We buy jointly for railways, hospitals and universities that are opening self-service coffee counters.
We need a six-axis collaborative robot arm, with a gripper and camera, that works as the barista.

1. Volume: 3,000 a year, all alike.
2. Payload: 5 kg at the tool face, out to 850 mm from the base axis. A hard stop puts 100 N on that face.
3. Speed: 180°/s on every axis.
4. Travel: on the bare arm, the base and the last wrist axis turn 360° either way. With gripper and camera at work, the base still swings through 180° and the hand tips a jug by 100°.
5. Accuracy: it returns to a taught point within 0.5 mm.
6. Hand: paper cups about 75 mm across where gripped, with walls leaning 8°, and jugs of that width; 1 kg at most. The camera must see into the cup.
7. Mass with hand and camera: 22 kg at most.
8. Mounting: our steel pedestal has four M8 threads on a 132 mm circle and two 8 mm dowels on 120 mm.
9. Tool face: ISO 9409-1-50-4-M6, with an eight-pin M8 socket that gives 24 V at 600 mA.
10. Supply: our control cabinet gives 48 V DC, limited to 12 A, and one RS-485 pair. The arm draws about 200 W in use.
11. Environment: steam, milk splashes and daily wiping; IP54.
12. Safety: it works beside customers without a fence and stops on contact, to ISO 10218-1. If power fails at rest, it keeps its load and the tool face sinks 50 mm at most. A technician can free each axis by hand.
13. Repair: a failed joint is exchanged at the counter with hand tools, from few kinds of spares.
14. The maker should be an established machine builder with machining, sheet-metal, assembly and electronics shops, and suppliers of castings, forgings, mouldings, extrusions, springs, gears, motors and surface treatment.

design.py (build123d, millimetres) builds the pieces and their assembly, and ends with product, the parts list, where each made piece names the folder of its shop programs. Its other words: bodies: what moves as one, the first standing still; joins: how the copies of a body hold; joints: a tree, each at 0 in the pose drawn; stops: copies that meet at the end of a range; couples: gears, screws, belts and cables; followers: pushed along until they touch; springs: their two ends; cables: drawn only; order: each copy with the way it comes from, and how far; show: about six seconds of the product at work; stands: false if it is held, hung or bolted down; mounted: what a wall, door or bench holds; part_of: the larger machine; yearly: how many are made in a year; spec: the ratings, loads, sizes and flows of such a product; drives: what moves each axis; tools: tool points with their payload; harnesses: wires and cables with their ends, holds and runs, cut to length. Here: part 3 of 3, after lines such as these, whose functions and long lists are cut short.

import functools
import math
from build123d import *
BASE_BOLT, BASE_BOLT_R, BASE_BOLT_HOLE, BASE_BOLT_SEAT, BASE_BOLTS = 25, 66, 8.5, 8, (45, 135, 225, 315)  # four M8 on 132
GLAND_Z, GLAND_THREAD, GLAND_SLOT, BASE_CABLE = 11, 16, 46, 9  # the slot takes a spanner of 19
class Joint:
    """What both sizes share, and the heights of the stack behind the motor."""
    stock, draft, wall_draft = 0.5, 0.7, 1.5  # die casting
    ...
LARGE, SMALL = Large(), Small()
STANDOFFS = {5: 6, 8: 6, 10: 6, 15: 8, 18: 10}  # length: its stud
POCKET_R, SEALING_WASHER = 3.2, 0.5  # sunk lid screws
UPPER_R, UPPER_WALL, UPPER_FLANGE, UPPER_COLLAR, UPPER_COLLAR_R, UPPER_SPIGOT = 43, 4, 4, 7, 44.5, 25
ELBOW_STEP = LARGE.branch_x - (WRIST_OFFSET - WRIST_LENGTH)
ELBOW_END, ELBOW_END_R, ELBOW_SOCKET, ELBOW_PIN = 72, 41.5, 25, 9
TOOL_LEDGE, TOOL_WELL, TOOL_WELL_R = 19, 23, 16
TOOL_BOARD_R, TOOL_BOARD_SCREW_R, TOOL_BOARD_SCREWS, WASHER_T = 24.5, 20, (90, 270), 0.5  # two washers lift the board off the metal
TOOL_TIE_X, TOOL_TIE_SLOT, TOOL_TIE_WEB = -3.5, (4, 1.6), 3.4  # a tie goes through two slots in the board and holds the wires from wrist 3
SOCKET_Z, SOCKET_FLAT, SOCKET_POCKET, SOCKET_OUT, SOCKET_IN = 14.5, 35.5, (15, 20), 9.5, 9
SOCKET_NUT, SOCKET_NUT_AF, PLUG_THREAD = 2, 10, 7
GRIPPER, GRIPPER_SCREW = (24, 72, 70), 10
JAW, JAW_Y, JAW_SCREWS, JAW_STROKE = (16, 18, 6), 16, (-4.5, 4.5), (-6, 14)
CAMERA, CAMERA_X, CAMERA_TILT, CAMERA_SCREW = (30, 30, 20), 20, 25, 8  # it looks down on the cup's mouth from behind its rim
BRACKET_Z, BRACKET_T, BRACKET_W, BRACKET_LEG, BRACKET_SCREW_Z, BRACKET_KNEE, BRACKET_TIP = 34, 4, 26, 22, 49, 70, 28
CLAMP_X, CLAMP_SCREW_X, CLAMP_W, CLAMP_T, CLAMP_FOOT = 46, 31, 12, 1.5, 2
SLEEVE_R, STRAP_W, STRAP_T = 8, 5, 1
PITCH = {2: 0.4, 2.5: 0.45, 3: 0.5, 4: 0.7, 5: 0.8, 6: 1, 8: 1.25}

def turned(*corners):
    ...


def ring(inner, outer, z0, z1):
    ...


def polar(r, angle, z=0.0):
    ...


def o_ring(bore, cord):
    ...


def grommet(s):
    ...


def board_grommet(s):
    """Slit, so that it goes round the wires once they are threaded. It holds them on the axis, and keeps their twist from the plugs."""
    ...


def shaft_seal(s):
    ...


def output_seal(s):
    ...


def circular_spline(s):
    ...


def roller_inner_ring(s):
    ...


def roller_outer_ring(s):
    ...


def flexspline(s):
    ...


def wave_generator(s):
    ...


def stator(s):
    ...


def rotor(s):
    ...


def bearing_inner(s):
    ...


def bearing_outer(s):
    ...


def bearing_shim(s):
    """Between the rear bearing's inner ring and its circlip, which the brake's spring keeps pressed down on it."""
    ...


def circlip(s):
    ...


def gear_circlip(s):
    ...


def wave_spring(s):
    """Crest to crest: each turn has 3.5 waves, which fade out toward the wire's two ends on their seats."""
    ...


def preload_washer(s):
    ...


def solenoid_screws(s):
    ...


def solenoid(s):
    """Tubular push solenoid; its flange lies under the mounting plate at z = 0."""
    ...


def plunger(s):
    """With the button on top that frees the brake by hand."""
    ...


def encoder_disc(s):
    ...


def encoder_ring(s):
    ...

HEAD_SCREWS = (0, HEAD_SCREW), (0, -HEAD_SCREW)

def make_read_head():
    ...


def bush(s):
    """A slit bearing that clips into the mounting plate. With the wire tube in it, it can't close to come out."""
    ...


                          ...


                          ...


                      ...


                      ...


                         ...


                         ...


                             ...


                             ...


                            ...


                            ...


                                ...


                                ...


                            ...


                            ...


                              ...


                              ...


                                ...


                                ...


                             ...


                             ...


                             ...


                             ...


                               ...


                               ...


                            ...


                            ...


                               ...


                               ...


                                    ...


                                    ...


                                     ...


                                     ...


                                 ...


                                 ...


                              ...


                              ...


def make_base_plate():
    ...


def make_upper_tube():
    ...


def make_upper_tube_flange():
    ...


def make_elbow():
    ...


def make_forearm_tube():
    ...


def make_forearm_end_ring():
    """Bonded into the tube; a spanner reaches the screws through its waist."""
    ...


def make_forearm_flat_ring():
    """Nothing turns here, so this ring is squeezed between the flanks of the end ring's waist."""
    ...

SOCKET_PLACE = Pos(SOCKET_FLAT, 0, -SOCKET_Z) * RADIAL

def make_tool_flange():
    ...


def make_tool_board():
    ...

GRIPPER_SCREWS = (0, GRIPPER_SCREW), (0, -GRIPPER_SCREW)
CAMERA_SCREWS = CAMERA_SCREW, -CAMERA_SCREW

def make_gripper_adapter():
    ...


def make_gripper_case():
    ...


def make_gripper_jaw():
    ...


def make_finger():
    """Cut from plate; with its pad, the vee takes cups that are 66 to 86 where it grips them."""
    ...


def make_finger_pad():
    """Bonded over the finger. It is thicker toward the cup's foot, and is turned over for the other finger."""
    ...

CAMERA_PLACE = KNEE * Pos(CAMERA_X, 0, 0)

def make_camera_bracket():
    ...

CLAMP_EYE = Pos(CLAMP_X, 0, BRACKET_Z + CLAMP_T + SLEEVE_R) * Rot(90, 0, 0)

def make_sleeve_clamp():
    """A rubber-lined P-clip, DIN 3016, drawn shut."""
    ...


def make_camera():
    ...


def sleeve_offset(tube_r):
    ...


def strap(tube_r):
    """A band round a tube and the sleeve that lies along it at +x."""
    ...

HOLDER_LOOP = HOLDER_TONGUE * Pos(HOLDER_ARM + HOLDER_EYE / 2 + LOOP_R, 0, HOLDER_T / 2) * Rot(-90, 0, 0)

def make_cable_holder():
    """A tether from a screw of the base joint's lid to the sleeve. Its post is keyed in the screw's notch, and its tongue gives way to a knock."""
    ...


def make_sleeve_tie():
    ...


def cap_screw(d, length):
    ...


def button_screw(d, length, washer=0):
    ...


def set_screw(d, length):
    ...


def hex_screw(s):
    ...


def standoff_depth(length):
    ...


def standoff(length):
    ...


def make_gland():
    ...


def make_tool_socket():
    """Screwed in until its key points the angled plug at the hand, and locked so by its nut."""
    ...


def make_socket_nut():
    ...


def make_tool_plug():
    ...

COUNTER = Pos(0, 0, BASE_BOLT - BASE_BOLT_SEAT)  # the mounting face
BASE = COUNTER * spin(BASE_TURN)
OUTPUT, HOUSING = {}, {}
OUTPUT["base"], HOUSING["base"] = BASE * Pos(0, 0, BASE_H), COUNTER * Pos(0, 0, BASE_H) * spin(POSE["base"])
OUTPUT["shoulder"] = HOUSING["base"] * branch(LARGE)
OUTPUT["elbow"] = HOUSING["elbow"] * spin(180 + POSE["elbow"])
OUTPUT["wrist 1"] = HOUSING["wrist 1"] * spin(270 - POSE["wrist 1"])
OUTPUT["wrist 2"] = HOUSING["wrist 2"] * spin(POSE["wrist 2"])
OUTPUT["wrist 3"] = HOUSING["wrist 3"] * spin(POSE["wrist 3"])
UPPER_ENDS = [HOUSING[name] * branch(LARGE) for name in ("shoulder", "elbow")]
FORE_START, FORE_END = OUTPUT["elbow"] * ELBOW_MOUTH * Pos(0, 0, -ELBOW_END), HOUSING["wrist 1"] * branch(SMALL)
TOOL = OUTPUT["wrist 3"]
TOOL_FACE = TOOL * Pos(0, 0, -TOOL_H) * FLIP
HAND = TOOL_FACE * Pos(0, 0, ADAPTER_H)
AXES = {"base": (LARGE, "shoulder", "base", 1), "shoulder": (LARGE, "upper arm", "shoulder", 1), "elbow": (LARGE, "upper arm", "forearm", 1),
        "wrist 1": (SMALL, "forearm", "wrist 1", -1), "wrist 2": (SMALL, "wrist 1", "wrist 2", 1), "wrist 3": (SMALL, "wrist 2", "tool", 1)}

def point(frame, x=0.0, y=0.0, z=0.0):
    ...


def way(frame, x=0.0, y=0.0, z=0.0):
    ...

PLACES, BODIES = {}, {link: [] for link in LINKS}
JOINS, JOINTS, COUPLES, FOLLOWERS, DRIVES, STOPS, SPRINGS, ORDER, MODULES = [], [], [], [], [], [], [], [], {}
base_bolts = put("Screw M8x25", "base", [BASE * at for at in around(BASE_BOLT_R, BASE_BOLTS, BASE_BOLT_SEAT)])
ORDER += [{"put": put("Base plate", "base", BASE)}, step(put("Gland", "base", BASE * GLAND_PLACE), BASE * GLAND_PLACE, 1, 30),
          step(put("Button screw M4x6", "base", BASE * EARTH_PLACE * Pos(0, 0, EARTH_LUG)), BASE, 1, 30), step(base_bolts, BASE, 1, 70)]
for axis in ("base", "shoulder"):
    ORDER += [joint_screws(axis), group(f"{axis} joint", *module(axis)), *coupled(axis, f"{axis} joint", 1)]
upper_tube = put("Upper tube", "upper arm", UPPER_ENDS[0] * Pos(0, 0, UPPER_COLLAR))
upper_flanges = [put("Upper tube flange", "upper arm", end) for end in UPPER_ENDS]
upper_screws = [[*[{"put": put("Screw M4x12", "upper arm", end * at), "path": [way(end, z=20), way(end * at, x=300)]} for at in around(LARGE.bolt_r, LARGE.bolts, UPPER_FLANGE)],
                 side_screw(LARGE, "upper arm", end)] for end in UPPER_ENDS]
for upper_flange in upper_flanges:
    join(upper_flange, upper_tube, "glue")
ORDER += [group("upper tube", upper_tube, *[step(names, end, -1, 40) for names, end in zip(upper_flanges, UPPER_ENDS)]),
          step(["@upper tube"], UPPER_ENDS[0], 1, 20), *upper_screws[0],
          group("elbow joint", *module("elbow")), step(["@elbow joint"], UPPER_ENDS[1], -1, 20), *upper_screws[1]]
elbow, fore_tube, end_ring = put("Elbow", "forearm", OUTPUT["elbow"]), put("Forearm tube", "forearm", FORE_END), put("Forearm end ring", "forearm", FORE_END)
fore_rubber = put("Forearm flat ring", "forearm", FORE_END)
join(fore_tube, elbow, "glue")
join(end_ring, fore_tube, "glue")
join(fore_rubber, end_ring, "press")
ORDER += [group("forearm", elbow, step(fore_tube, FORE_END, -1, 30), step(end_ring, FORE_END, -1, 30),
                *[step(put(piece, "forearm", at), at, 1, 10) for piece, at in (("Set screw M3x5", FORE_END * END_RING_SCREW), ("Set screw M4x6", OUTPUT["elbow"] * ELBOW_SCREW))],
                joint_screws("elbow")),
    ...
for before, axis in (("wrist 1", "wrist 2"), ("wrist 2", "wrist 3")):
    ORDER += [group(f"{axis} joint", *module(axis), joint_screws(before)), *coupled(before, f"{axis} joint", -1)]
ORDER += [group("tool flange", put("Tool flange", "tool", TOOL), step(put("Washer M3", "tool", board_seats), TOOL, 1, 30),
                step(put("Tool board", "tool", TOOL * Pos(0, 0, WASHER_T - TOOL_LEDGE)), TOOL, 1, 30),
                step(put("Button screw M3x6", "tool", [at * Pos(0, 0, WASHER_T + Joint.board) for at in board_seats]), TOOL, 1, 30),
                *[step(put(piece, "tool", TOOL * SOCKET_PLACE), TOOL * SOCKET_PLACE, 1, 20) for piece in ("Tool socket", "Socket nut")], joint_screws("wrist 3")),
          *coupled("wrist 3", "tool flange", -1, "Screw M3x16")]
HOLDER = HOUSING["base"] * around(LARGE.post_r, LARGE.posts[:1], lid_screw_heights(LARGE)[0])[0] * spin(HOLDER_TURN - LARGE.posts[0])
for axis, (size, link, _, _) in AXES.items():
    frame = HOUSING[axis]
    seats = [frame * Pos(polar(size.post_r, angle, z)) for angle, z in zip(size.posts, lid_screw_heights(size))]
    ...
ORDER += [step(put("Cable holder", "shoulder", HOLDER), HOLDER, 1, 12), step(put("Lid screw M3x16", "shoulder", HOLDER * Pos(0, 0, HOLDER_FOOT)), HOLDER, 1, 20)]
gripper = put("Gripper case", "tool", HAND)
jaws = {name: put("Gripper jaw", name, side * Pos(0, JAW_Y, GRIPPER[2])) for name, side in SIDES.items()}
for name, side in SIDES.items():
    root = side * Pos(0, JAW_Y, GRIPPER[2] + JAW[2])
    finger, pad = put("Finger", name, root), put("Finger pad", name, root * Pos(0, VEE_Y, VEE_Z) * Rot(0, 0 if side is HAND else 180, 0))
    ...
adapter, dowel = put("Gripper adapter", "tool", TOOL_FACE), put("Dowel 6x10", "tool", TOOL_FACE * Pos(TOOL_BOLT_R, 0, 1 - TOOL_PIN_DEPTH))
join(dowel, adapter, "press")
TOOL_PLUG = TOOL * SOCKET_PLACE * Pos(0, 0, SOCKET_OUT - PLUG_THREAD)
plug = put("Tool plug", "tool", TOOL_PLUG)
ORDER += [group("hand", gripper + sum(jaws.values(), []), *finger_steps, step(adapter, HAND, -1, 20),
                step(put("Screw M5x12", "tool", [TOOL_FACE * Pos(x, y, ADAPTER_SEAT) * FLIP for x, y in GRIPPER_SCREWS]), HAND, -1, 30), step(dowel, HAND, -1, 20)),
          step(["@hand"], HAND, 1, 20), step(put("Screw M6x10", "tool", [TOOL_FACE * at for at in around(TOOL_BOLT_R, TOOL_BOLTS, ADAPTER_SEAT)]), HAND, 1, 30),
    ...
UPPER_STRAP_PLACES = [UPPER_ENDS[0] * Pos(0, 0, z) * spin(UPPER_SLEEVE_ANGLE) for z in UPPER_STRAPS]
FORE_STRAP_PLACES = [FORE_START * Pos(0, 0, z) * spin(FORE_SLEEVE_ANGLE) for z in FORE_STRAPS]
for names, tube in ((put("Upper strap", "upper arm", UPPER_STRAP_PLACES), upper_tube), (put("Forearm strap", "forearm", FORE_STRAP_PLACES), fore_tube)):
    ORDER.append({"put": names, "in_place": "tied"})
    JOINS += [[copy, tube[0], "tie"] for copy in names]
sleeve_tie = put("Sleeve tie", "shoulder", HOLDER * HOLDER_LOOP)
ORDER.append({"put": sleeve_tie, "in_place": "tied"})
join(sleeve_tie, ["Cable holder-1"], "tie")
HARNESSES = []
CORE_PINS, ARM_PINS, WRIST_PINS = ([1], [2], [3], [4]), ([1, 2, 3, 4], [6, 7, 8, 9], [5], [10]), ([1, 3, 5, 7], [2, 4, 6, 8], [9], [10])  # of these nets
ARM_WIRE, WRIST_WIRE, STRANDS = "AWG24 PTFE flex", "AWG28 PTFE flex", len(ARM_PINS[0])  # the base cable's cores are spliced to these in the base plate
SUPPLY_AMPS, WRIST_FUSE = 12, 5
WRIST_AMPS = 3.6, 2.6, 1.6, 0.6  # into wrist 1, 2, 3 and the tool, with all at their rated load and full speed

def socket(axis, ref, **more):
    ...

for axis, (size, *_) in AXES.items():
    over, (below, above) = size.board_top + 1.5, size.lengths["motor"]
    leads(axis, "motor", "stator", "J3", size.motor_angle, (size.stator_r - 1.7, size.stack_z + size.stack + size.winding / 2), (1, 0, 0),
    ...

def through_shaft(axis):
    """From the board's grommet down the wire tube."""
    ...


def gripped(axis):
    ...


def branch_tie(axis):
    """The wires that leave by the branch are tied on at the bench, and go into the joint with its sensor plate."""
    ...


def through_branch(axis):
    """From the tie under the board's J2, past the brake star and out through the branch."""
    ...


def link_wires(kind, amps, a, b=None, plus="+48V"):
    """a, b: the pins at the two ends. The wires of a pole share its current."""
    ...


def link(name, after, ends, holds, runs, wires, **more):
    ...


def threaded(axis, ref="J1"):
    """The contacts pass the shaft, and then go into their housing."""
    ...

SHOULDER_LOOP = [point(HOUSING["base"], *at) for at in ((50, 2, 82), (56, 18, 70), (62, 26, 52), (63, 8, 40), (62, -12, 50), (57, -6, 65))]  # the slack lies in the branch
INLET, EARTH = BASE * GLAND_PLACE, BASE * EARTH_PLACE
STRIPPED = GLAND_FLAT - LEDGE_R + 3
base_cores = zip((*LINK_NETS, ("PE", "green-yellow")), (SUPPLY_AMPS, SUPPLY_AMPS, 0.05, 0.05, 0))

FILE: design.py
link("base cable", "@base joint",
     {"a": {"by": "splice", "at": point(INLET, z=-STRIPPED), "along": way(INLET, z=-1)}, "b": threaded("base"),
      "earth": {"on": "Base plate-1", "by": "ring M4", "at": point(EARTH), "out": way(EARTH, x=-1), "row": way(EARTH, z=1), "after": "Button screw M4x6-1"},
      "box": {"by": "open", "at": point(INLET, GLAND_Z - BASE_CABLE / 2, 0, 105), "out": way(INLET, z=-1)}},
     {"gland": {"by": "Gland-1", "at": point(INLET, z=12), "along": way(INLET, z=1)}, "grommet": gripped("base")},
     [["box", 94, "gland", STRIPPED + 12, "a"], ["a", 46, "earth"],
      ["a", LARGE.lengths["twist"], *[point(BASE, *polar(r, a, GLAND_Z)) for r, a in ((22, 150), (24, 110), (26, 60), (24, 10), (14, -20))], *through_shaft("base")[::-1],
       "grommet", LARGE.lengths["grommet"], "b"]],
     link_wires(ARM_WIRE, SUPPLY_AMPS, CORE_PINS, ARM_PINS) + [["PE", "a.5", "earth.1", "2.5 mm2 flex green-yellow"]],
     cables=[{"kind": "3x2.5+2x0.25 screened cable", "d": BASE_CABLE, "from": "box", "to": "a",
              "cores": [[net, str(k), str(k), colour, amps] for k, ((net, colour), amps) in enumerate(base_cores, 1)]}])
arm_wires = link_wires(ARM_WIRE, SUPPLY_AMPS, ARM_PINS)
link("shoulder wires", "@shoulder joint", {"a": socket("base", "J2"), "b": threaded("shoulder")}, {"tie": branch_tie("base"), "grommet": gripped("shoulder")},
     [["a", LARGE.lengths["tie"], "tie", LARGE.lengths["twist"], *SHOULDER_LOOP, *through_shaft("shoulder")[::-1], "grommet", LARGE.lengths["grommet"], "b"]], arm_wires)
INLINE = {"by": "Micro-Fit 2x5", "at": point(UPPER_ENDS[1], z=45), "body": "upper arm"}  # the plug pair in the top of the upper tube
link("upper arm wires", "@upper tube", {"a": socket("shoulder", "J2"), "b": {**INLINE, "out": way(UPPER_ENDS[1], z=1), "mates": "elbow wires.a"}}, {"tie": branch_tie("shoulder")},
     [["a", LARGE.lengths["tie"], "tie"], {"via": ["tie", 280, *through_branch("shoulder"), "b"], "cover": "ties"}], arm_wires)
link("elbow wires", "@elbow joint", {"a": {**INLINE, "out": way(UPPER_ENDS[1], z=-1), "mates": "upper arm wires.b"}, "b": socket("elbow", "J2")}, {"tie": branch_tie("elbow")},
     [["a", 78, *through_branch("elbow")[::-1], "tie", LARGE.lengths["tie"], "b"]], arm_wires)
link("forearm wires", "@wrist 1 joint", {"a": threaded("elbow", "J7"), "b": socket("wrist 1", "J2")}, {"grommet": gripped("elbow"), "tie": branch_tie("wrist 1")},
     [["a", 19, "grommet", 535, *through_shaft("elbow"), point(OUTPUT["elbow"], 12, 0, 15 - ELBOW_STEP), point(FORE_START, z=ELBOW_END), point(FORE_END, z=30),
       *through_branch("wrist 1")[::-1], "tie", SMALL.lengths["tie"], "b"]], link_wires(ARM_WIRE, WRIST_AMPS[0], WRIST_PINS, plus="WRIST_48V>+48V"))
for before, axis, amps in (("wrist 1", "wrist 2", WRIST_AMPS[1]), ("wrist 2", "wrist 3", WRIST_AMPS[2])):
    link(f"{axis} wires", f"@{axis} joint", {"a": threaded(before), "b": socket(axis, "J2")}, {"grommet": gripped(before), "tie": branch_tie(axis)},
         [["a", SMALL.lengths["grommet"], "grommet", SMALL.lengths["twist"], *through_shaft(before), *through_branch(axis)[::-1], "tie", SMALL.lengths["tie"], "b"]],
         link_wires(WRIST_WIRE, amps, WRIST_PINS))
TOOL_TIE = {"tie": "Tool board-1", "at": point(TOOL, TOOL_TIE_X, 0, WASHER_T + Joint.board + 2 - TOOL_LEDGE), "along": way(TOOL, x=-1), "after": "Tool board-1"}
link("tool wires", "@tool flange", {"a": threaded("wrist 3"), "b": {"board": "Tool board-1", "ref": "J1", "after": "Tool socket-1"}}, {"grommet": gripped("wrist 3"), "tie": TOOL_TIE},
     [["a", SMALL.lengths["grommet"], "grommet", 115, *through_shaft("wrist 3"), "tie", 7, "b"]], link_wires(WRIST_WIRE, WRIST_AMPS[3], WRIST_PINS, plus="+48V>TOOL_48V"))

TOOL_PINS = (("AI2", "white", 0.01), ("AI3", "brown", 0.01), ("DI1", "green", 0.01), ("DI0", "yellow", 0.01),
             ("+24V", "grey", 0.6), ("DO1", "pink", 0.1), ("DO0", "blue", 0.1), ("GND", "red", 0.6))
HARNESSES += [
    {"name": "tool socket leads", "after": "Tool socket-1",
     "ends": {"a": {"on": "Tool socket-1", "by": "lead", "at": point(TOOL * SOCKET_PLACE, z=-SOCKET_IN), "out": way(TOOL, x=-1), "row": way(TOOL, y=1), "pitch": 0.8},
              "b": {"board": "Tool board-1", "ref": "J2", "fitted_in_place": True}},
     "runs": [["a", 20, "b"]], "wires": [[net, f"a.{k}", f"b.{k}", f"AWG28 PTFE {colour}", amps] for k, (net, colour, amps) in enumerate(TOOL_PINS, 1)]},
    {"name": "gripper cable",
     "ends": {"a": {"on": "Tool socket-1", "drawn": "Tool plug-1", "by": "M8 8", "at": point(TOOL_PLUG, 16, 0, 10.5), "out": way(TOOL_PLUG, x=1)},
              "b": {"on": "Gripper case-1", "by": "lead", "at": point(HAND, GRIPPER[0] / 2, 0, 22), "out": way(HAND, x=1)}},
     "runs": [["a", 58, "b"]],
     "cables": [{"kind": "8x0.14 cable", "d": 4.5, "from": "a", "to": "b", "cores": [[net, str(k), str(k), *rest] for k, (net, *rest) in enumerate(TOOL_PINS, 1)]}]},
    {"name": "camera lead",  # it goes on in the sleeve, whose end bush the clamp squeezes onto it
     "ends": {"a": {"on": "Camera-1", "by": "lead", "at": point(HAND * CAMERA_PLACE, 0, -CAMERA[1] / 2, CAMERA[2] / 2), "out": way(HAND, y=-1)},
              "b": {"by": "open", "body": "tool", "at": point(HAND * CLAMP_EYE, z=CLAMP_W), "out": way(HAND, y=-1)}},
     "runs": [["a", 68, "b"]], "cables": [{"kind": "USB cable", "d": 3.5, "from": "a", "to": "b", "amps": 0.3}]}]


def sleeve_points(body, *points):
    return [[body, point(COUNTER, *at), list(heading)] for at, heading in points]


def strapped(body, places, tube_r):
    return [[body, point(place, sleeve_offset(tube_r)), way(place, z=1)] for place in places]


# The sleeve belongs to the coffee cell. It slides in the counter's hole, under which 400 of slack hangs, and in the tether's loop: base and shoulder
# draw on that. It is fast in the straps and in the clamp on the hand. While it is fitted, the controller's safety limits keep the axes, from the pose
# drawn, to: base -80 to 120, shoulder -20 to 70, elbow -70 to 20, wrist 1 and wrist 2 -60 to 60, wrist 3 -30 to 110.
SLEEVE = [*sleeve_points("base", ((96, 71, 0), (0.1, -0.2, 1)), ((109, 40, 131), (0, -0.25, 1)), ((78, 28, 187), (-1, -0.05, 0.1))),
          *sleeve_points("shoulder", ((8, 28, 178), (-1, 0, 0))), ["shoulder", point(HOLDER * HOLDER_LOOP, 1.2), way(HOLDER * HOLDER_LOOP, 0.35, 0, 1)],
          *strapped("upper arm", UPPER_STRAP_PLACES, UPPER_R), *sleeve_points("upper arm", ((-52, 36, 459), (0.25, -0.55, 1))),
          *sleeve_points("forearm", ((8, -2, 504), (1, -0.1, -0.05)), ((45, 26, 465), (0, 0.7, -0.7))), *strapped("forearm", FORE_STRAP_PLACES, SMALL.r),
          *sleeve_points("forearm", ((70, 270, 153), (0.05, 0.5, -0.85))), *sleeve_points("wrist 1", ((90, 365, 52), (0.25, 1, -0.1))),
          *sleeve_points("wrist 2", ((108, 440, 110), (0.1, 0.4, 1))),
          *[["tool", point(HAND * CLAMP_EYE, z=z), way(HAND, y=-1)] for z in (-CLAMP_W, CLAMP_W)]]

# ================================================================ what is made and what is bought
GREY, BLUE, BRIGHT = "#6b6c70 paint", "#8fbfe2 plastic", "aluminium"
WROUGHT, CAST = "aluminium 6061-T6", "aluminium A380"
PIECES = {}


def made(name, material, finish, **more):
    PIECES[name] = {"folder": name.lower().replace(" ", "_"), "material": material, "finish": finish, **more}


def bought(name, what, material, finish, grams, **more):
    PIECES[name] = {"bought": what, "material": material, "finish": finish, "grams": grams, **more}


def thread(d, start, end, male=False, pitch=None):
    return {"male": male, "d": d, "pitch": pitch or PITCH[d], "from": list(start), "to": list(end)}


for size, unit, motor, grams in (
        (LARGE, "strain wave reducer, hat type, size 25, ratio 100, with crossed roller bearing", "frameless motor 76 x 22, 48 V, 1.5 N m at 12 A, 3650 rpm unloaded, at most 0.4 ohm between two leads when hot",
         dict(hat=120, spline=190, cam=170, inner=330, outer=500, stator=385, rotor=240, wave=6, small=2, coil=14)),
        (SMALL, "strain wave reducer, hat type, size 14, ratio 100, with crossed roller bearing", "frameless motor 50 x 13, 48 V, 0.27 N m at 2 A, 3400 rpm unloaded",
         dict(hat=40, spline=42, cam=32, inner=95, outer=135, stator=135, rotor=32, wave=1.4, small=1, coil=8))):
    n, fine = size.name, grams["small"]
    made(f"{n} housing", CAST, GREY)
    made(f"{n} lid", "PC-ABS", BLUE)
    made(f"{n} gasket", "foam", "black rubber")  # closed-cell EPDM
    made(f"{n} flat ring", "rubber NBR", "black rubber")
    made(f"{n} slide ring", "PTFE", "grey plastic")
    for part in ("output flange", "wire tube", "bearing plate", "motor encoder hub", "output encoder hub"):
        made(f"{n} {part}", WROUGHT, BRIGHT)
    made(f"{n} motor shaft", "alloy steel 42CrMo4", "steel")
    made(f"{n} clamp ring", "stainless steel 304", "stainless steel")
    made(f"{n} brake star", "alloy steel 42CrMo4", "steel")
    made(f"{n} brake spacer", "phosphor bronze", "bronze")
    made(f"{n} brake pin", "alloy steel 42CrMo4", "steel")
    made(f"{n} brake spring", "spring steel", "steel")
    made(f"{n} mounting plate", "aluminium 5052-H32", BRIGHT)
    made(f"{n} drive board", "FR4", "green plastic")
    bought(f"{n} flexspline", unit, "steel", "steel", grams["hat"])
    bought(f"{n} circular spline", unit, "steel", "blackened steel", grams["spline"])
    bought(f"{n} wave generator", unit, "steel", "steel", grams["cam"])
    bought(f"{n} cross roller outer ring", unit, "steel", "steel", grams["outer"])
    bought(f"{n} cross roller inner ring", unit, "steel", "steel", grams["inner"],
           threads=[thread(size.bolt, polar(size.out_screw_r, a, size.gear_z + size.spline_w), polar(size.out_screw_r, a, size.hat_z - 1)) for a in size.out_screws])
    bought(f"{n} stator", motor, "steel", "copper", grams["stator"])
    bought(f"{n} rotor", motor, "steel", "blackened steel", grams["rotor"])
    for part in ("inner", "outer"):
        PIECES[f"{n} bearing {part} ring"] = {"bought": f"BEARING {size.bearing}"}
    for part, inner, outer in (("shaft", size.shaft_r, size.seal_r), ("output", size.nose_r, size.nose_seal_r)):
        bought(f"{n} {part} seal", f"radial shaft seal {2 * inner:g} x {2 * outer:g} x {size.seal_w}", "rubber NBR", "black rubber", fine)
    bought(f"{n} grommet", f"push-in grommet for a bore of {2 * size.tube_bore}", "rubber NBR", "black rubber", fine / 5)
    bought(f"{n} circlip", f"circlip DIN 471 {2 * size.shaft_r:g} x {size.clip_t}", "spring steel", "blackened steel", fine, flexible=True)
    bought(f"{n} wave spring", f"crest-to-crest wave spring for a shaft of {2 * size.shaft_r:g}, {size.wave_turns} turns of {size.wave_b} x {size.wave_t}, {size.wave_free} high",
           "spring steel", "blackened steel", grams["wave"], flexible=True)
    bought(f"{n} bearing shim", f"shim ring {2 * size.shaft_r:g} x {2 * size.shaft_r + 3:g} x {size.shim}", "spring steel", "steel", fine / 4)
    bought(f"{n} preload washer", f"wave washer for a bearing of {2 * size.bearing_r:g}, {size.preload_t} thick, {size.preload_free} high", "spring steel", "blackened steel", fine / 3, flexible=True)
    bought(f"{n} gear circlip", f"circlip DIN 471 {2 * size.nose_r} x {size.clip_t}", "spring steel", "blackened steel", 0.7 * fine, flexible=True)
    bought(f"{n} board grommet", f"slit cable grommet for a hole of {2 * size.board_hole} in {size.board}, bore {2 * size.wire_grip}", "rubber NBR", "black rubber", fine / 4)
    for part, bore in (("housing", size.housing_o_ring), ("flange", size.flange_o_ring)):
        PIECES[f"{n} {part} O-ring"] = {"bought": f"ORING {bore}x{size.cord}"}
    bought(f"{n} solenoid", f"tubular push solenoid {2 * size.solenoid_r:g} mm, 120 ohm, 1.2 W holding, pulsed at 48 V", "steel", "zinc steel", grams["coil"],
           threads=[thread(2, (*xy, 0), (*xy, -3)) for xy in solenoid_screws(size)])
    bought(f"{n} solenoid plunger", PIECES[f"{n} solenoid"]["bought"], "steel", "steel", 0.8 * fine)
    bought(f"{n} motor encoder disc", f"reflective code disc {2 * size.disc_r} mm", "aluminium", "chrome", 2 * fine)
    bought(f"{n} output encoder ring", f"absolute magnetic encoder ring {2 * size.disc_r} mm", "steel", "black plastic", 8 * fine)
    bought(f"{n} bush", f"slit polymer clip bearing {2 * size.tube_seat} for sheet of {size.mount_t}", "acetal (POM)", "#d9c9a0 plastic", fine / 4, flexible=True)

for part in ("Base plate", "Upper tube flange", "Forearm end ring", "Tool flange", "Gripper adapter", "Finger"):
    made(part, WROUGHT, BRIGHT)
for part in ("Upper tube", "Forearm tube"):
    made(part, "aluminium 6063-T6", BRIGHT)
made("Elbow", CAST, GREY)
made("Forearm flat ring", "rubber NBR", "black rubber")
made("Finger pad", "rubber NBR", "black rubber")  # food grade, 50 Shore A
made("Tool board", "FR4", "green plastic")
made("Camera bracket", "aluminium 5052-H32", BRIGHT)
made("Cable holder", "PA12", "black plastic")
bought("Motor encoder head", "reflective incremental encoder read head 3.3 V, with threaded brass bushes and leads", "PBT-GF30", "black plastic", 1,
       threads=[thread(2, (*xy, Joint.head), (*xy, 0)) for xy in HEAD_SCREWS])
bought("Output encoder head", "absolute magnetic encoder read head 3.3 V, with threaded brass bushes and leads", "PBT-GF30", "black plastic", 1,
       threads=[thread(2, (*xy, 0), (*xy, Joint.head)) for xy in HEAD_SCREWS])
for size in (LARGE, SMALL):
    bought(f"{size.name} joint screw", f"hexagon screw M{size.bolt}x{size.bolt_length} with captive washer, DIN 6900", "stainless steel 304", "stainless steel", size.bolt - 2,
           threads=[thread(size.bolt, (0, 0, 0), (0, 0, size.washer_t - size.bolt_length), True)])
for length in (6, 16):
    bought(f"Lid screw M3x{length}", f"button head screw M3x{length} with captive nylon sealing washer", "stainless steel 304", "stainless steel", round(0.05 * length + 0.2, 1),
           threads=[thread(3, (0, 0, 0), (0, 0, SEALING_WASHER - length), True)])
for length, stud in STANDOFFS.items():
    bought(f"Standoff M3x{length}", f"hexagon spacer M3 x {length}, male and female", "steel", "zinc steel", round(0.13 * length + 0.2, 1),
           threads=[thread(3, (0, 0, 0), (0, 0, -stud), True), thread(3, (0, 0, length), (0, 0, length - standoff_depth(length)))])

for kind, standard in (("Screw", "ISO4762"), ("Button screw", "ISO7380"), ("Set screw", "ISO4026"), ("Dowel", "ISO2338"), ("Washer", "ISO7089")):
    PIECES |= {name: {"bought": name.replace(kind, standard), "finish": "zinc steel"} for name in PLACES if name.startswith(kind + " ")}
PIECES |= {"Side screw": {"bought": "ISO4026 M3x16"}, "Grease screw": {"bought": "ISO4026 M3x5"}, "Gland": {"bought": "GLAND M16"}}
PIECES["Screw M8x25"]["hosted"] = True  # they go into the counter's steel pedestal
bought("Tool socket", "M8 panel connector, 8 pins, positionable, with leads", "brass", "chrome", 4, threads=[thread(8, (0, 0, SOCKET_OUT), (0, 0, -SOCKET_IN), True, 1)])
bought("Socket nut", "lock nut M8 x 1 for panel connectors", "brass", "chrome", 0.6, threads=[thread(8, (0, 0, 0), (0, 0, SOCKET_NUT), pitch=1)])
bought("Tool plug", "M8 angled plug with coupling nut, 8 pins", "brass", "black plastic", 6,
       threads=[thread(8, (0, 0, 0), (0, 0, PLUG_THREAD), pitch=1)])
bought("Gripper case", "servo motor parallel gripper 24 V 12 W, stroke 40, force adjustable, with power-off brake", "aluminium", "dark grey paint", 400,
       threads=[thread(5, (*xy, 0), (*xy, 9)) for xy in GRIPPER_SCREWS]
       + [thread(3, (GRIPPER[0] / 2, y, BRACKET_SCREW_Z), (GRIPPER[0] / 2 - 6, y, BRACKET_SCREW_Z)) for y in CAMERA_SCREWS])
bought("Gripper jaw", PIECES["Gripper case"]["bought"], "steel", "steel", 22, threads=[thread(4, (0, y, JAW[2]), (0, y, JAW[2] - 8)) for y in JAW_SCREWS])
bought("Camera", "USB camera 5 V 1.5 W with lens and lead", "aluminium", "black paint", 45, threads=[thread(3, (0, y, 0), (0, y, 6)) for y in CAMERA_SCREWS])
bought("Sleeve clamp", "rubber-lined P-clip DIN 3016, 16 x 12", "stainless steel 304", "stainless steel", 6)
bought("Sleeve tie", "cable tie 100 x 2.5", "PA6", "grey plastic", 0.3, flexible=True)
bought("Upper strap", "cable tie 370 x 4.8", "PA6", "grey plastic", 2, flexible=True)
bought("Forearm strap", "cable tie 300 x 4.8", "PA6", "grey plastic", 2, flexible=True)


def copies(name, piece):
    return [place * piece for place in PLACES[name]]


if __name__ == "__main__":
    assembly = Compound(children=[
        *copies("Base plate", make_base_plate()),  # Base plate
        *copies("Upper tube", make_upper_tube()),  # Upper tube
        *copies("Upper tube flange", make_upper_tube_flange()),  # Upper tube flange
        *copies("Elbow", make_elbow()),  # Elbow
        *copies("Forearm tube", make_forearm_tube()),  # Forearm tube
        *copies("Forearm end ring", make_forearm_end_ring()),  # Forearm end ring
        *copies("Forearm flat ring", make_forearm_flat_ring()),  # Forearm flat ring
        *copies("Tool flange", make_tool_flange()),  # Tool flange
        *copies("Tool board", make_tool_board()),  # Tool board
        *copies("Large housing", make_large_housing()),  # Large housing
        *copies("Large lid", make_large_lid()),  # Large lid
        *copies("Large gasket", make_large_gasket()),  # Large gasket
        *copies("Large flat ring", make_large_flat_ring()),  # Large flat ring
        *copies("Large slide ring", make_large_slide_ring()),  # Large slide ring
        *copies("Large output flange", make_large_output_flange()),  # Large output flange
        *copies("Large wire tube", make_large_wire_tube()),  # Large wire tube
        *copies("Large motor shaft", make_large_motor_shaft()),  # Large motor shaft
        *copies("Large bearing plate", make_large_bearing_plate()),  # Large bearing plate
        *copies("Large clamp ring", make_large_clamp_ring()),  # Large clamp ring
        *copies("Large brake star", make_large_brake_star()),  # Large brake star
        *copies("Large brake spacer", make_large_brake_spacer()),  # Large brake spacer
        *copies("Large brake pin", make_large_brake_pin()),  # Large brake pin
        *copies("Large brake spring", make_large_brake_spring()),  # Large brake spring
        *copies("Large motor encoder hub", make_large_motor_encoder_hub()),  # Large motor encoder hub
        *copies("Large output encoder hub", make_large_output_encoder_hub()),  # Large output encoder hub
        *copies("Large mounting plate", make_large_mounting_plate()),  # Large mounting plate
        *copies("Large drive board", make_large_drive_board()),  # Large drive board
        *copies("Large flexspline", flexspline(LARGE)),  # Large flexspline
        *copies("Large circular spline", circular_spline(LARGE)),  # Large circular spline
        *copies("Large wave generator", wave_generator(LARGE)),  # Large wave generator
        *copies("Large cross roller outer ring", roller_outer_ring(LARGE)),  # Large cross roller outer ring
        *copies("Large cross roller inner ring", roller_inner_ring(LARGE)),  # Large cross roller inner ring
        *copies("Large stator", stator(LARGE)),  # Large stator
        *copies("Large rotor", rotor(LARGE)),  # Large rotor
        *copies("Large bearing outer ring", bearing_outer(LARGE)),  # Large bearing outer ring
        *copies("Large bearing inner ring", bearing_inner(LARGE)),  # Large bearing inner ring
        *copies("Large shaft seal", shaft_seal(LARGE)),  # Large shaft seal
        *copies("Large output seal", output_seal(LARGE)),  # Large output seal
        *copies("Large grommet", grommet(LARGE)),  # Large grommet
        *copies("Large circlip", circlip(LARGE)),  # Large circlip
        *copies("Large wave spring", wave_spring(LARGE)),  # Large wave spring
        *copies("Large preload washer", preload_washer(LARGE)),  # Large preload washer
        *copies("Large bearing shim", bearing_shim(LARGE)),  # Large bearing shim
        *copies("Large gear circlip", gear_circlip(LARGE)),  # Large gear circlip
        *copies("Large housing O-ring", o_ring(LARGE.housing_o_ring, LARGE.cord)),  # Large housing O-ring
        *copies("Large flange O-ring", o_ring(LARGE.flange_o_ring, LARGE.cord)),  # Large flange O-ring
        *copies("Large board grommet", board_grommet(LARGE)),  # Large board grommet
        *copies("Large solenoid", solenoid(LARGE)),  # Large solenoid
        *copies("Large solenoid plunger", plunger(LARGE)),  # Large solenoid plunger
        *copies("Large motor encoder disc", encoder_disc(LARGE)),  # Large motor encoder disc
        *copies("Large output encoder ring", encoder_ring(LARGE)),  # Large output encoder ring
        *copies("Large bush", bush(LARGE)),  # Large bush
        *copies("Large joint screw", hex_screw(LARGE)),  # Large joint screw
        *copies("Small housing", make_small_housing()),  # Small housing
        *copies("Small lid", make_small_lid()),  # Small lid
        *copies("Small gasket", make_small_gasket()),  # Small gasket
        *copies("Small flat ring", make_small_flat_ring()),  # Small flat ring
        *copies("Small slide ring", make_small_slide_ring()),  # Small slide ring
        *copies("Small output flange", make_small_output_flange()),  # Small output flange
        *copies("Small wire tube", make_small_wire_tube()),  # Small wire tube
        *copies("Small motor shaft", make_small_motor_shaft()),  # Small motor shaft
        *copies("Small bearing plate", make_small_bearing_plate()),  # Small bearing plate
        *copies("Small clamp ring", make_small_clamp_ring()),  # Small clamp ring
        *copies("Small brake star", make_small_brake_star()),  # Small brake star
        *copies("Small brake spacer", make_small_brake_spacer()),  # Small brake spacer
        *copies("Small brake pin", make_small_brake_pin()),  # Small brake pin
        *copies("Small brake spring", make_small_brake_spring()),  # Small brake spring
        *copies("Small motor encoder hub", make_small_motor_encoder_hub()),  # Small motor encoder hub
        *copies("Small output encoder hub", make_small_output_encoder_hub()),  # Small output encoder hub
        *copies("Small mounting plate", make_small_mounting_plate()),  # Small mounting plate
        *copies("Small drive board", make_small_drive_board()),  # Small drive board
        *copies("Small flexspline", flexspline(SMALL)),  # Small flexspline
        *copies("Small circular spline", circular_spline(SMALL)),  # Small circular spline
        *copies("Small wave generator", wave_generator(SMALL)),  # Small wave generator
        *copies("Small cross roller outer ring", roller_outer_ring(SMALL)),  # Small cross roller outer ring
        *copies("Small cross roller inner ring", roller_inner_ring(SMALL)),  # Small cross roller inner ring
        *copies("Small stator", stator(SMALL)),  # Small stator
        *copies("Small rotor", rotor(SMALL)),  # Small rotor
        *copies("Small bearing outer ring", bearing_outer(SMALL)),  # Small bearing outer ring
        *copies("Small bearing inner ring", bearing_inner(SMALL)),  # Small bearing inner ring
        *copies("Small shaft seal", shaft_seal(SMALL)),  # Small shaft seal
        *copies("Small output seal", output_seal(SMALL)),  # Small output seal
        *copies("Small grommet", grommet(SMALL)),  # Small grommet
        *copies("Small circlip", circlip(SMALL)),  # Small circlip
        *copies("Small wave spring", wave_spring(SMALL)),  # Small wave spring
        *copies("Small preload washer", preload_washer(SMALL)),  # Small preload washer
        *copies("Small bearing shim", bearing_shim(SMALL)),  # Small bearing shim
        *copies("Small gear circlip", gear_circlip(SMALL)),  # Small gear circlip
        *copies("Small housing O-ring", o_ring(SMALL.housing_o_ring, SMALL.cord)),  # Small housing O-ring
        *copies("Small flange O-ring", o_ring(SMALL.flange_o_ring, SMALL.cord)),  # Small flange O-ring
        *copies("Small board grommet", board_grommet(SMALL)),  # Small board grommet
        *copies("Small solenoid", solenoid(SMALL)),  # Small solenoid
        *copies("Small solenoid plunger", plunger(SMALL)),  # Small solenoid plunger
        *copies("Small motor encoder disc", encoder_disc(SMALL)),  # Small motor encoder disc
        *copies("Small output encoder ring", encoder_ring(SMALL)),  # Small output encoder ring
        *copies("Small bush", bush(SMALL)),  # Small bush
        *copies("Small joint screw", hex_screw(SMALL)),  # Small joint screw
        *copies("Motor encoder head", make_read_head()),  # Motor encoder head
        *copies("Output encoder head", make_read_head()),  # Output encoder head
        *copies("Gland", make_gland()),  # Gland
        *copies("Tool socket", make_tool_socket()),  # Tool socket
        *copies("Socket nut", make_socket_nut()),  # Socket nut
        *copies("Tool plug", make_tool_plug()),  # Tool plug
        *copies("Gripper adapter", make_gripper_adapter()),  # Gripper adapter
        *copies("Gripper case", make_gripper_case()),  # Gripper case
        *copies("Gripper jaw", make_gripper_jaw()),  # Gripper jaw
        *copies("Finger", make_finger()),  # Finger
        *copies("Finger pad", make_finger_pad()),  # Finger pad
        *copies("Camera bracket", make_camera_bracket()),  # Camera bracket
        *copies("Camera", make_camera()),  # Camera
        *copies("Cable holder", make_cable_holder()),  # Cable holder
        *copies("Sleeve clamp", make_sleeve_clamp()),  # Sleeve clamp
        *copies("Sleeve tie", make_sleeve_tie()),  # Sleeve tie
        *copies("Upper strap", strap(UPPER_R)),  # Upper strap
        *copies("Forearm strap", strap(SMALL.r)),  # Forearm strap
        *copies("Standoff M3x5", standoff(5)),  # Standoff M3x5
        *copies("Standoff M3x8", standoff(8)),  # Standoff M3x8
        *copies("Standoff M3x10", standoff(10)),  # Standoff M3x10
        *copies("Standoff M3x15", standoff(15)),  # Standoff M3x15
        *copies("Standoff M3x18", standoff(18)),  # Standoff M3x18
        *copies("Screw M2x4", cap_screw(2, 4)),  # Screw M2x4
        *copies("Screw M3x16", cap_screw(3, 16)),  # Screw M3x16
        *copies("Screw M3x20", cap_screw(3, 20)),  # Screw M3x20
        *copies("Screw M4x12", cap_screw(4, 12)),  # Screw M4x12
        *copies("Screw M4x14", cap_screw(4, 14)),  # Screw M4x14
        *copies("Screw M4x30", cap_screw(4, 30)),  # Screw M4x30
        *copies("Screw M5x12", cap_screw(5, 12)),  # Screw M5x12
        *copies("Screw M6x10", cap_screw(6, 10)),  # Screw M6x10
        *copies("Screw M8x25", cap_screw(8, BASE_BOLT)),  # Screw M8x25
        *copies("Button screw M3x6", button_screw(3, 6)),  # Button screw M3x6
        *copies("Button screw M3x8", button_screw(3, 8)),  # Button screw M3x8
        *copies("Button screw M4x6", button_screw(4, 6)),  # Button screw M4x6
        *copies("Lid screw M3x6", button_screw(3, 6, SEALING_WASHER)),  # Lid screw M3x6
        *copies("Lid screw M3x16", button_screw(3, 16, SEALING_WASHER)),  # Lid screw M3x16
        *copies("Set screw M2x4", set_screw(2, 4)),  # Set screw M2x4
        *copies("Set screw M3x5", set_screw(3, 5)),  # Set screw M3x5
        *copies("Set screw M4x6", set_screw(4, 6)),  # Set screw M4x6
        *copies("Grease screw", set_screw(3, 5)),  # Grease screw
        *copies("Side screw", set_screw(3, 16)),  # Side screw
        *copies("Dowel 6x10", turned((0, 0), (3, 0, 0.6), (3, 10, 0.6), (0, 10))),  # Dowel 6x10
        *copies("Washer M3", ring(1.6, 3.5, 0, WASHER_T)),  # Washer M3
    ])

product = {
    "name": "Six-axis collaborative barista arm",
    "yearly": 3000,
    "pieces": PIECES, "bodies": BODIES, "joins": JOINS, "joints": JOINTS, "couples": COUPLES, "followers": FOLLOWERS, "drives": DRIVES,
    "stops": STOPS, "springs": SPRINGS, "order": ORDER, "harnesses": HARNESSES,
    "cables": [{"d": 2 * SLEEVE_R, "finish": "#a3a2a8 plastic", "through": SLEEVE}],
    "tools": [{"on": "Tool flange-1", "at": point(TOOL_FACE), "payload_kg": 5}],
    "stands": False, "mounted": ["Base plate-1", *base_bolts], "part_of": "coffee counter",
    "spec": {"grams": 19100, "volts": 48, "watts": 200, "ip": 54,  # 18.4 kg of arm, and 0.7 kg of hand and camera
             "loads": [{"on": "Tool flange-1", "newtons": 100, "way": [0, 0, -1], "at": point(TOOL_FACE)}],  # the payload in a hard stop
             "mates": [["Tool flange-1", "PCD 50"], ["Base plate-1", "PCD 132"]]},
    "show": [  # drawn faster than the 0.25 m/s that the controller allows beside customers
        {"move": {"shoulder": 16, "elbow": -24, "wrist 1": 22, "left finger": 14, "right finger": 14}, "seconds": 1.2},
        {"move": {"left finger": 0, "right finger": 0}, "seconds": 0.4},
        {"move": {"base": -35, "shoulder": 2, "elbow": -36, "wrist 1": 48, "wrist 2": 20}, "seconds": 1.3},
        {"move": {"base": -70, "shoulder": 14, "elbow": -38, "wrist 1": 38, "wrist 2": -25}, "seconds": 1.1},
        {"move": {"wrist 3": 100}, "seconds": 1},
        {"move": {name: 0 for name in AXES}, "seconds": 1.6}],
}
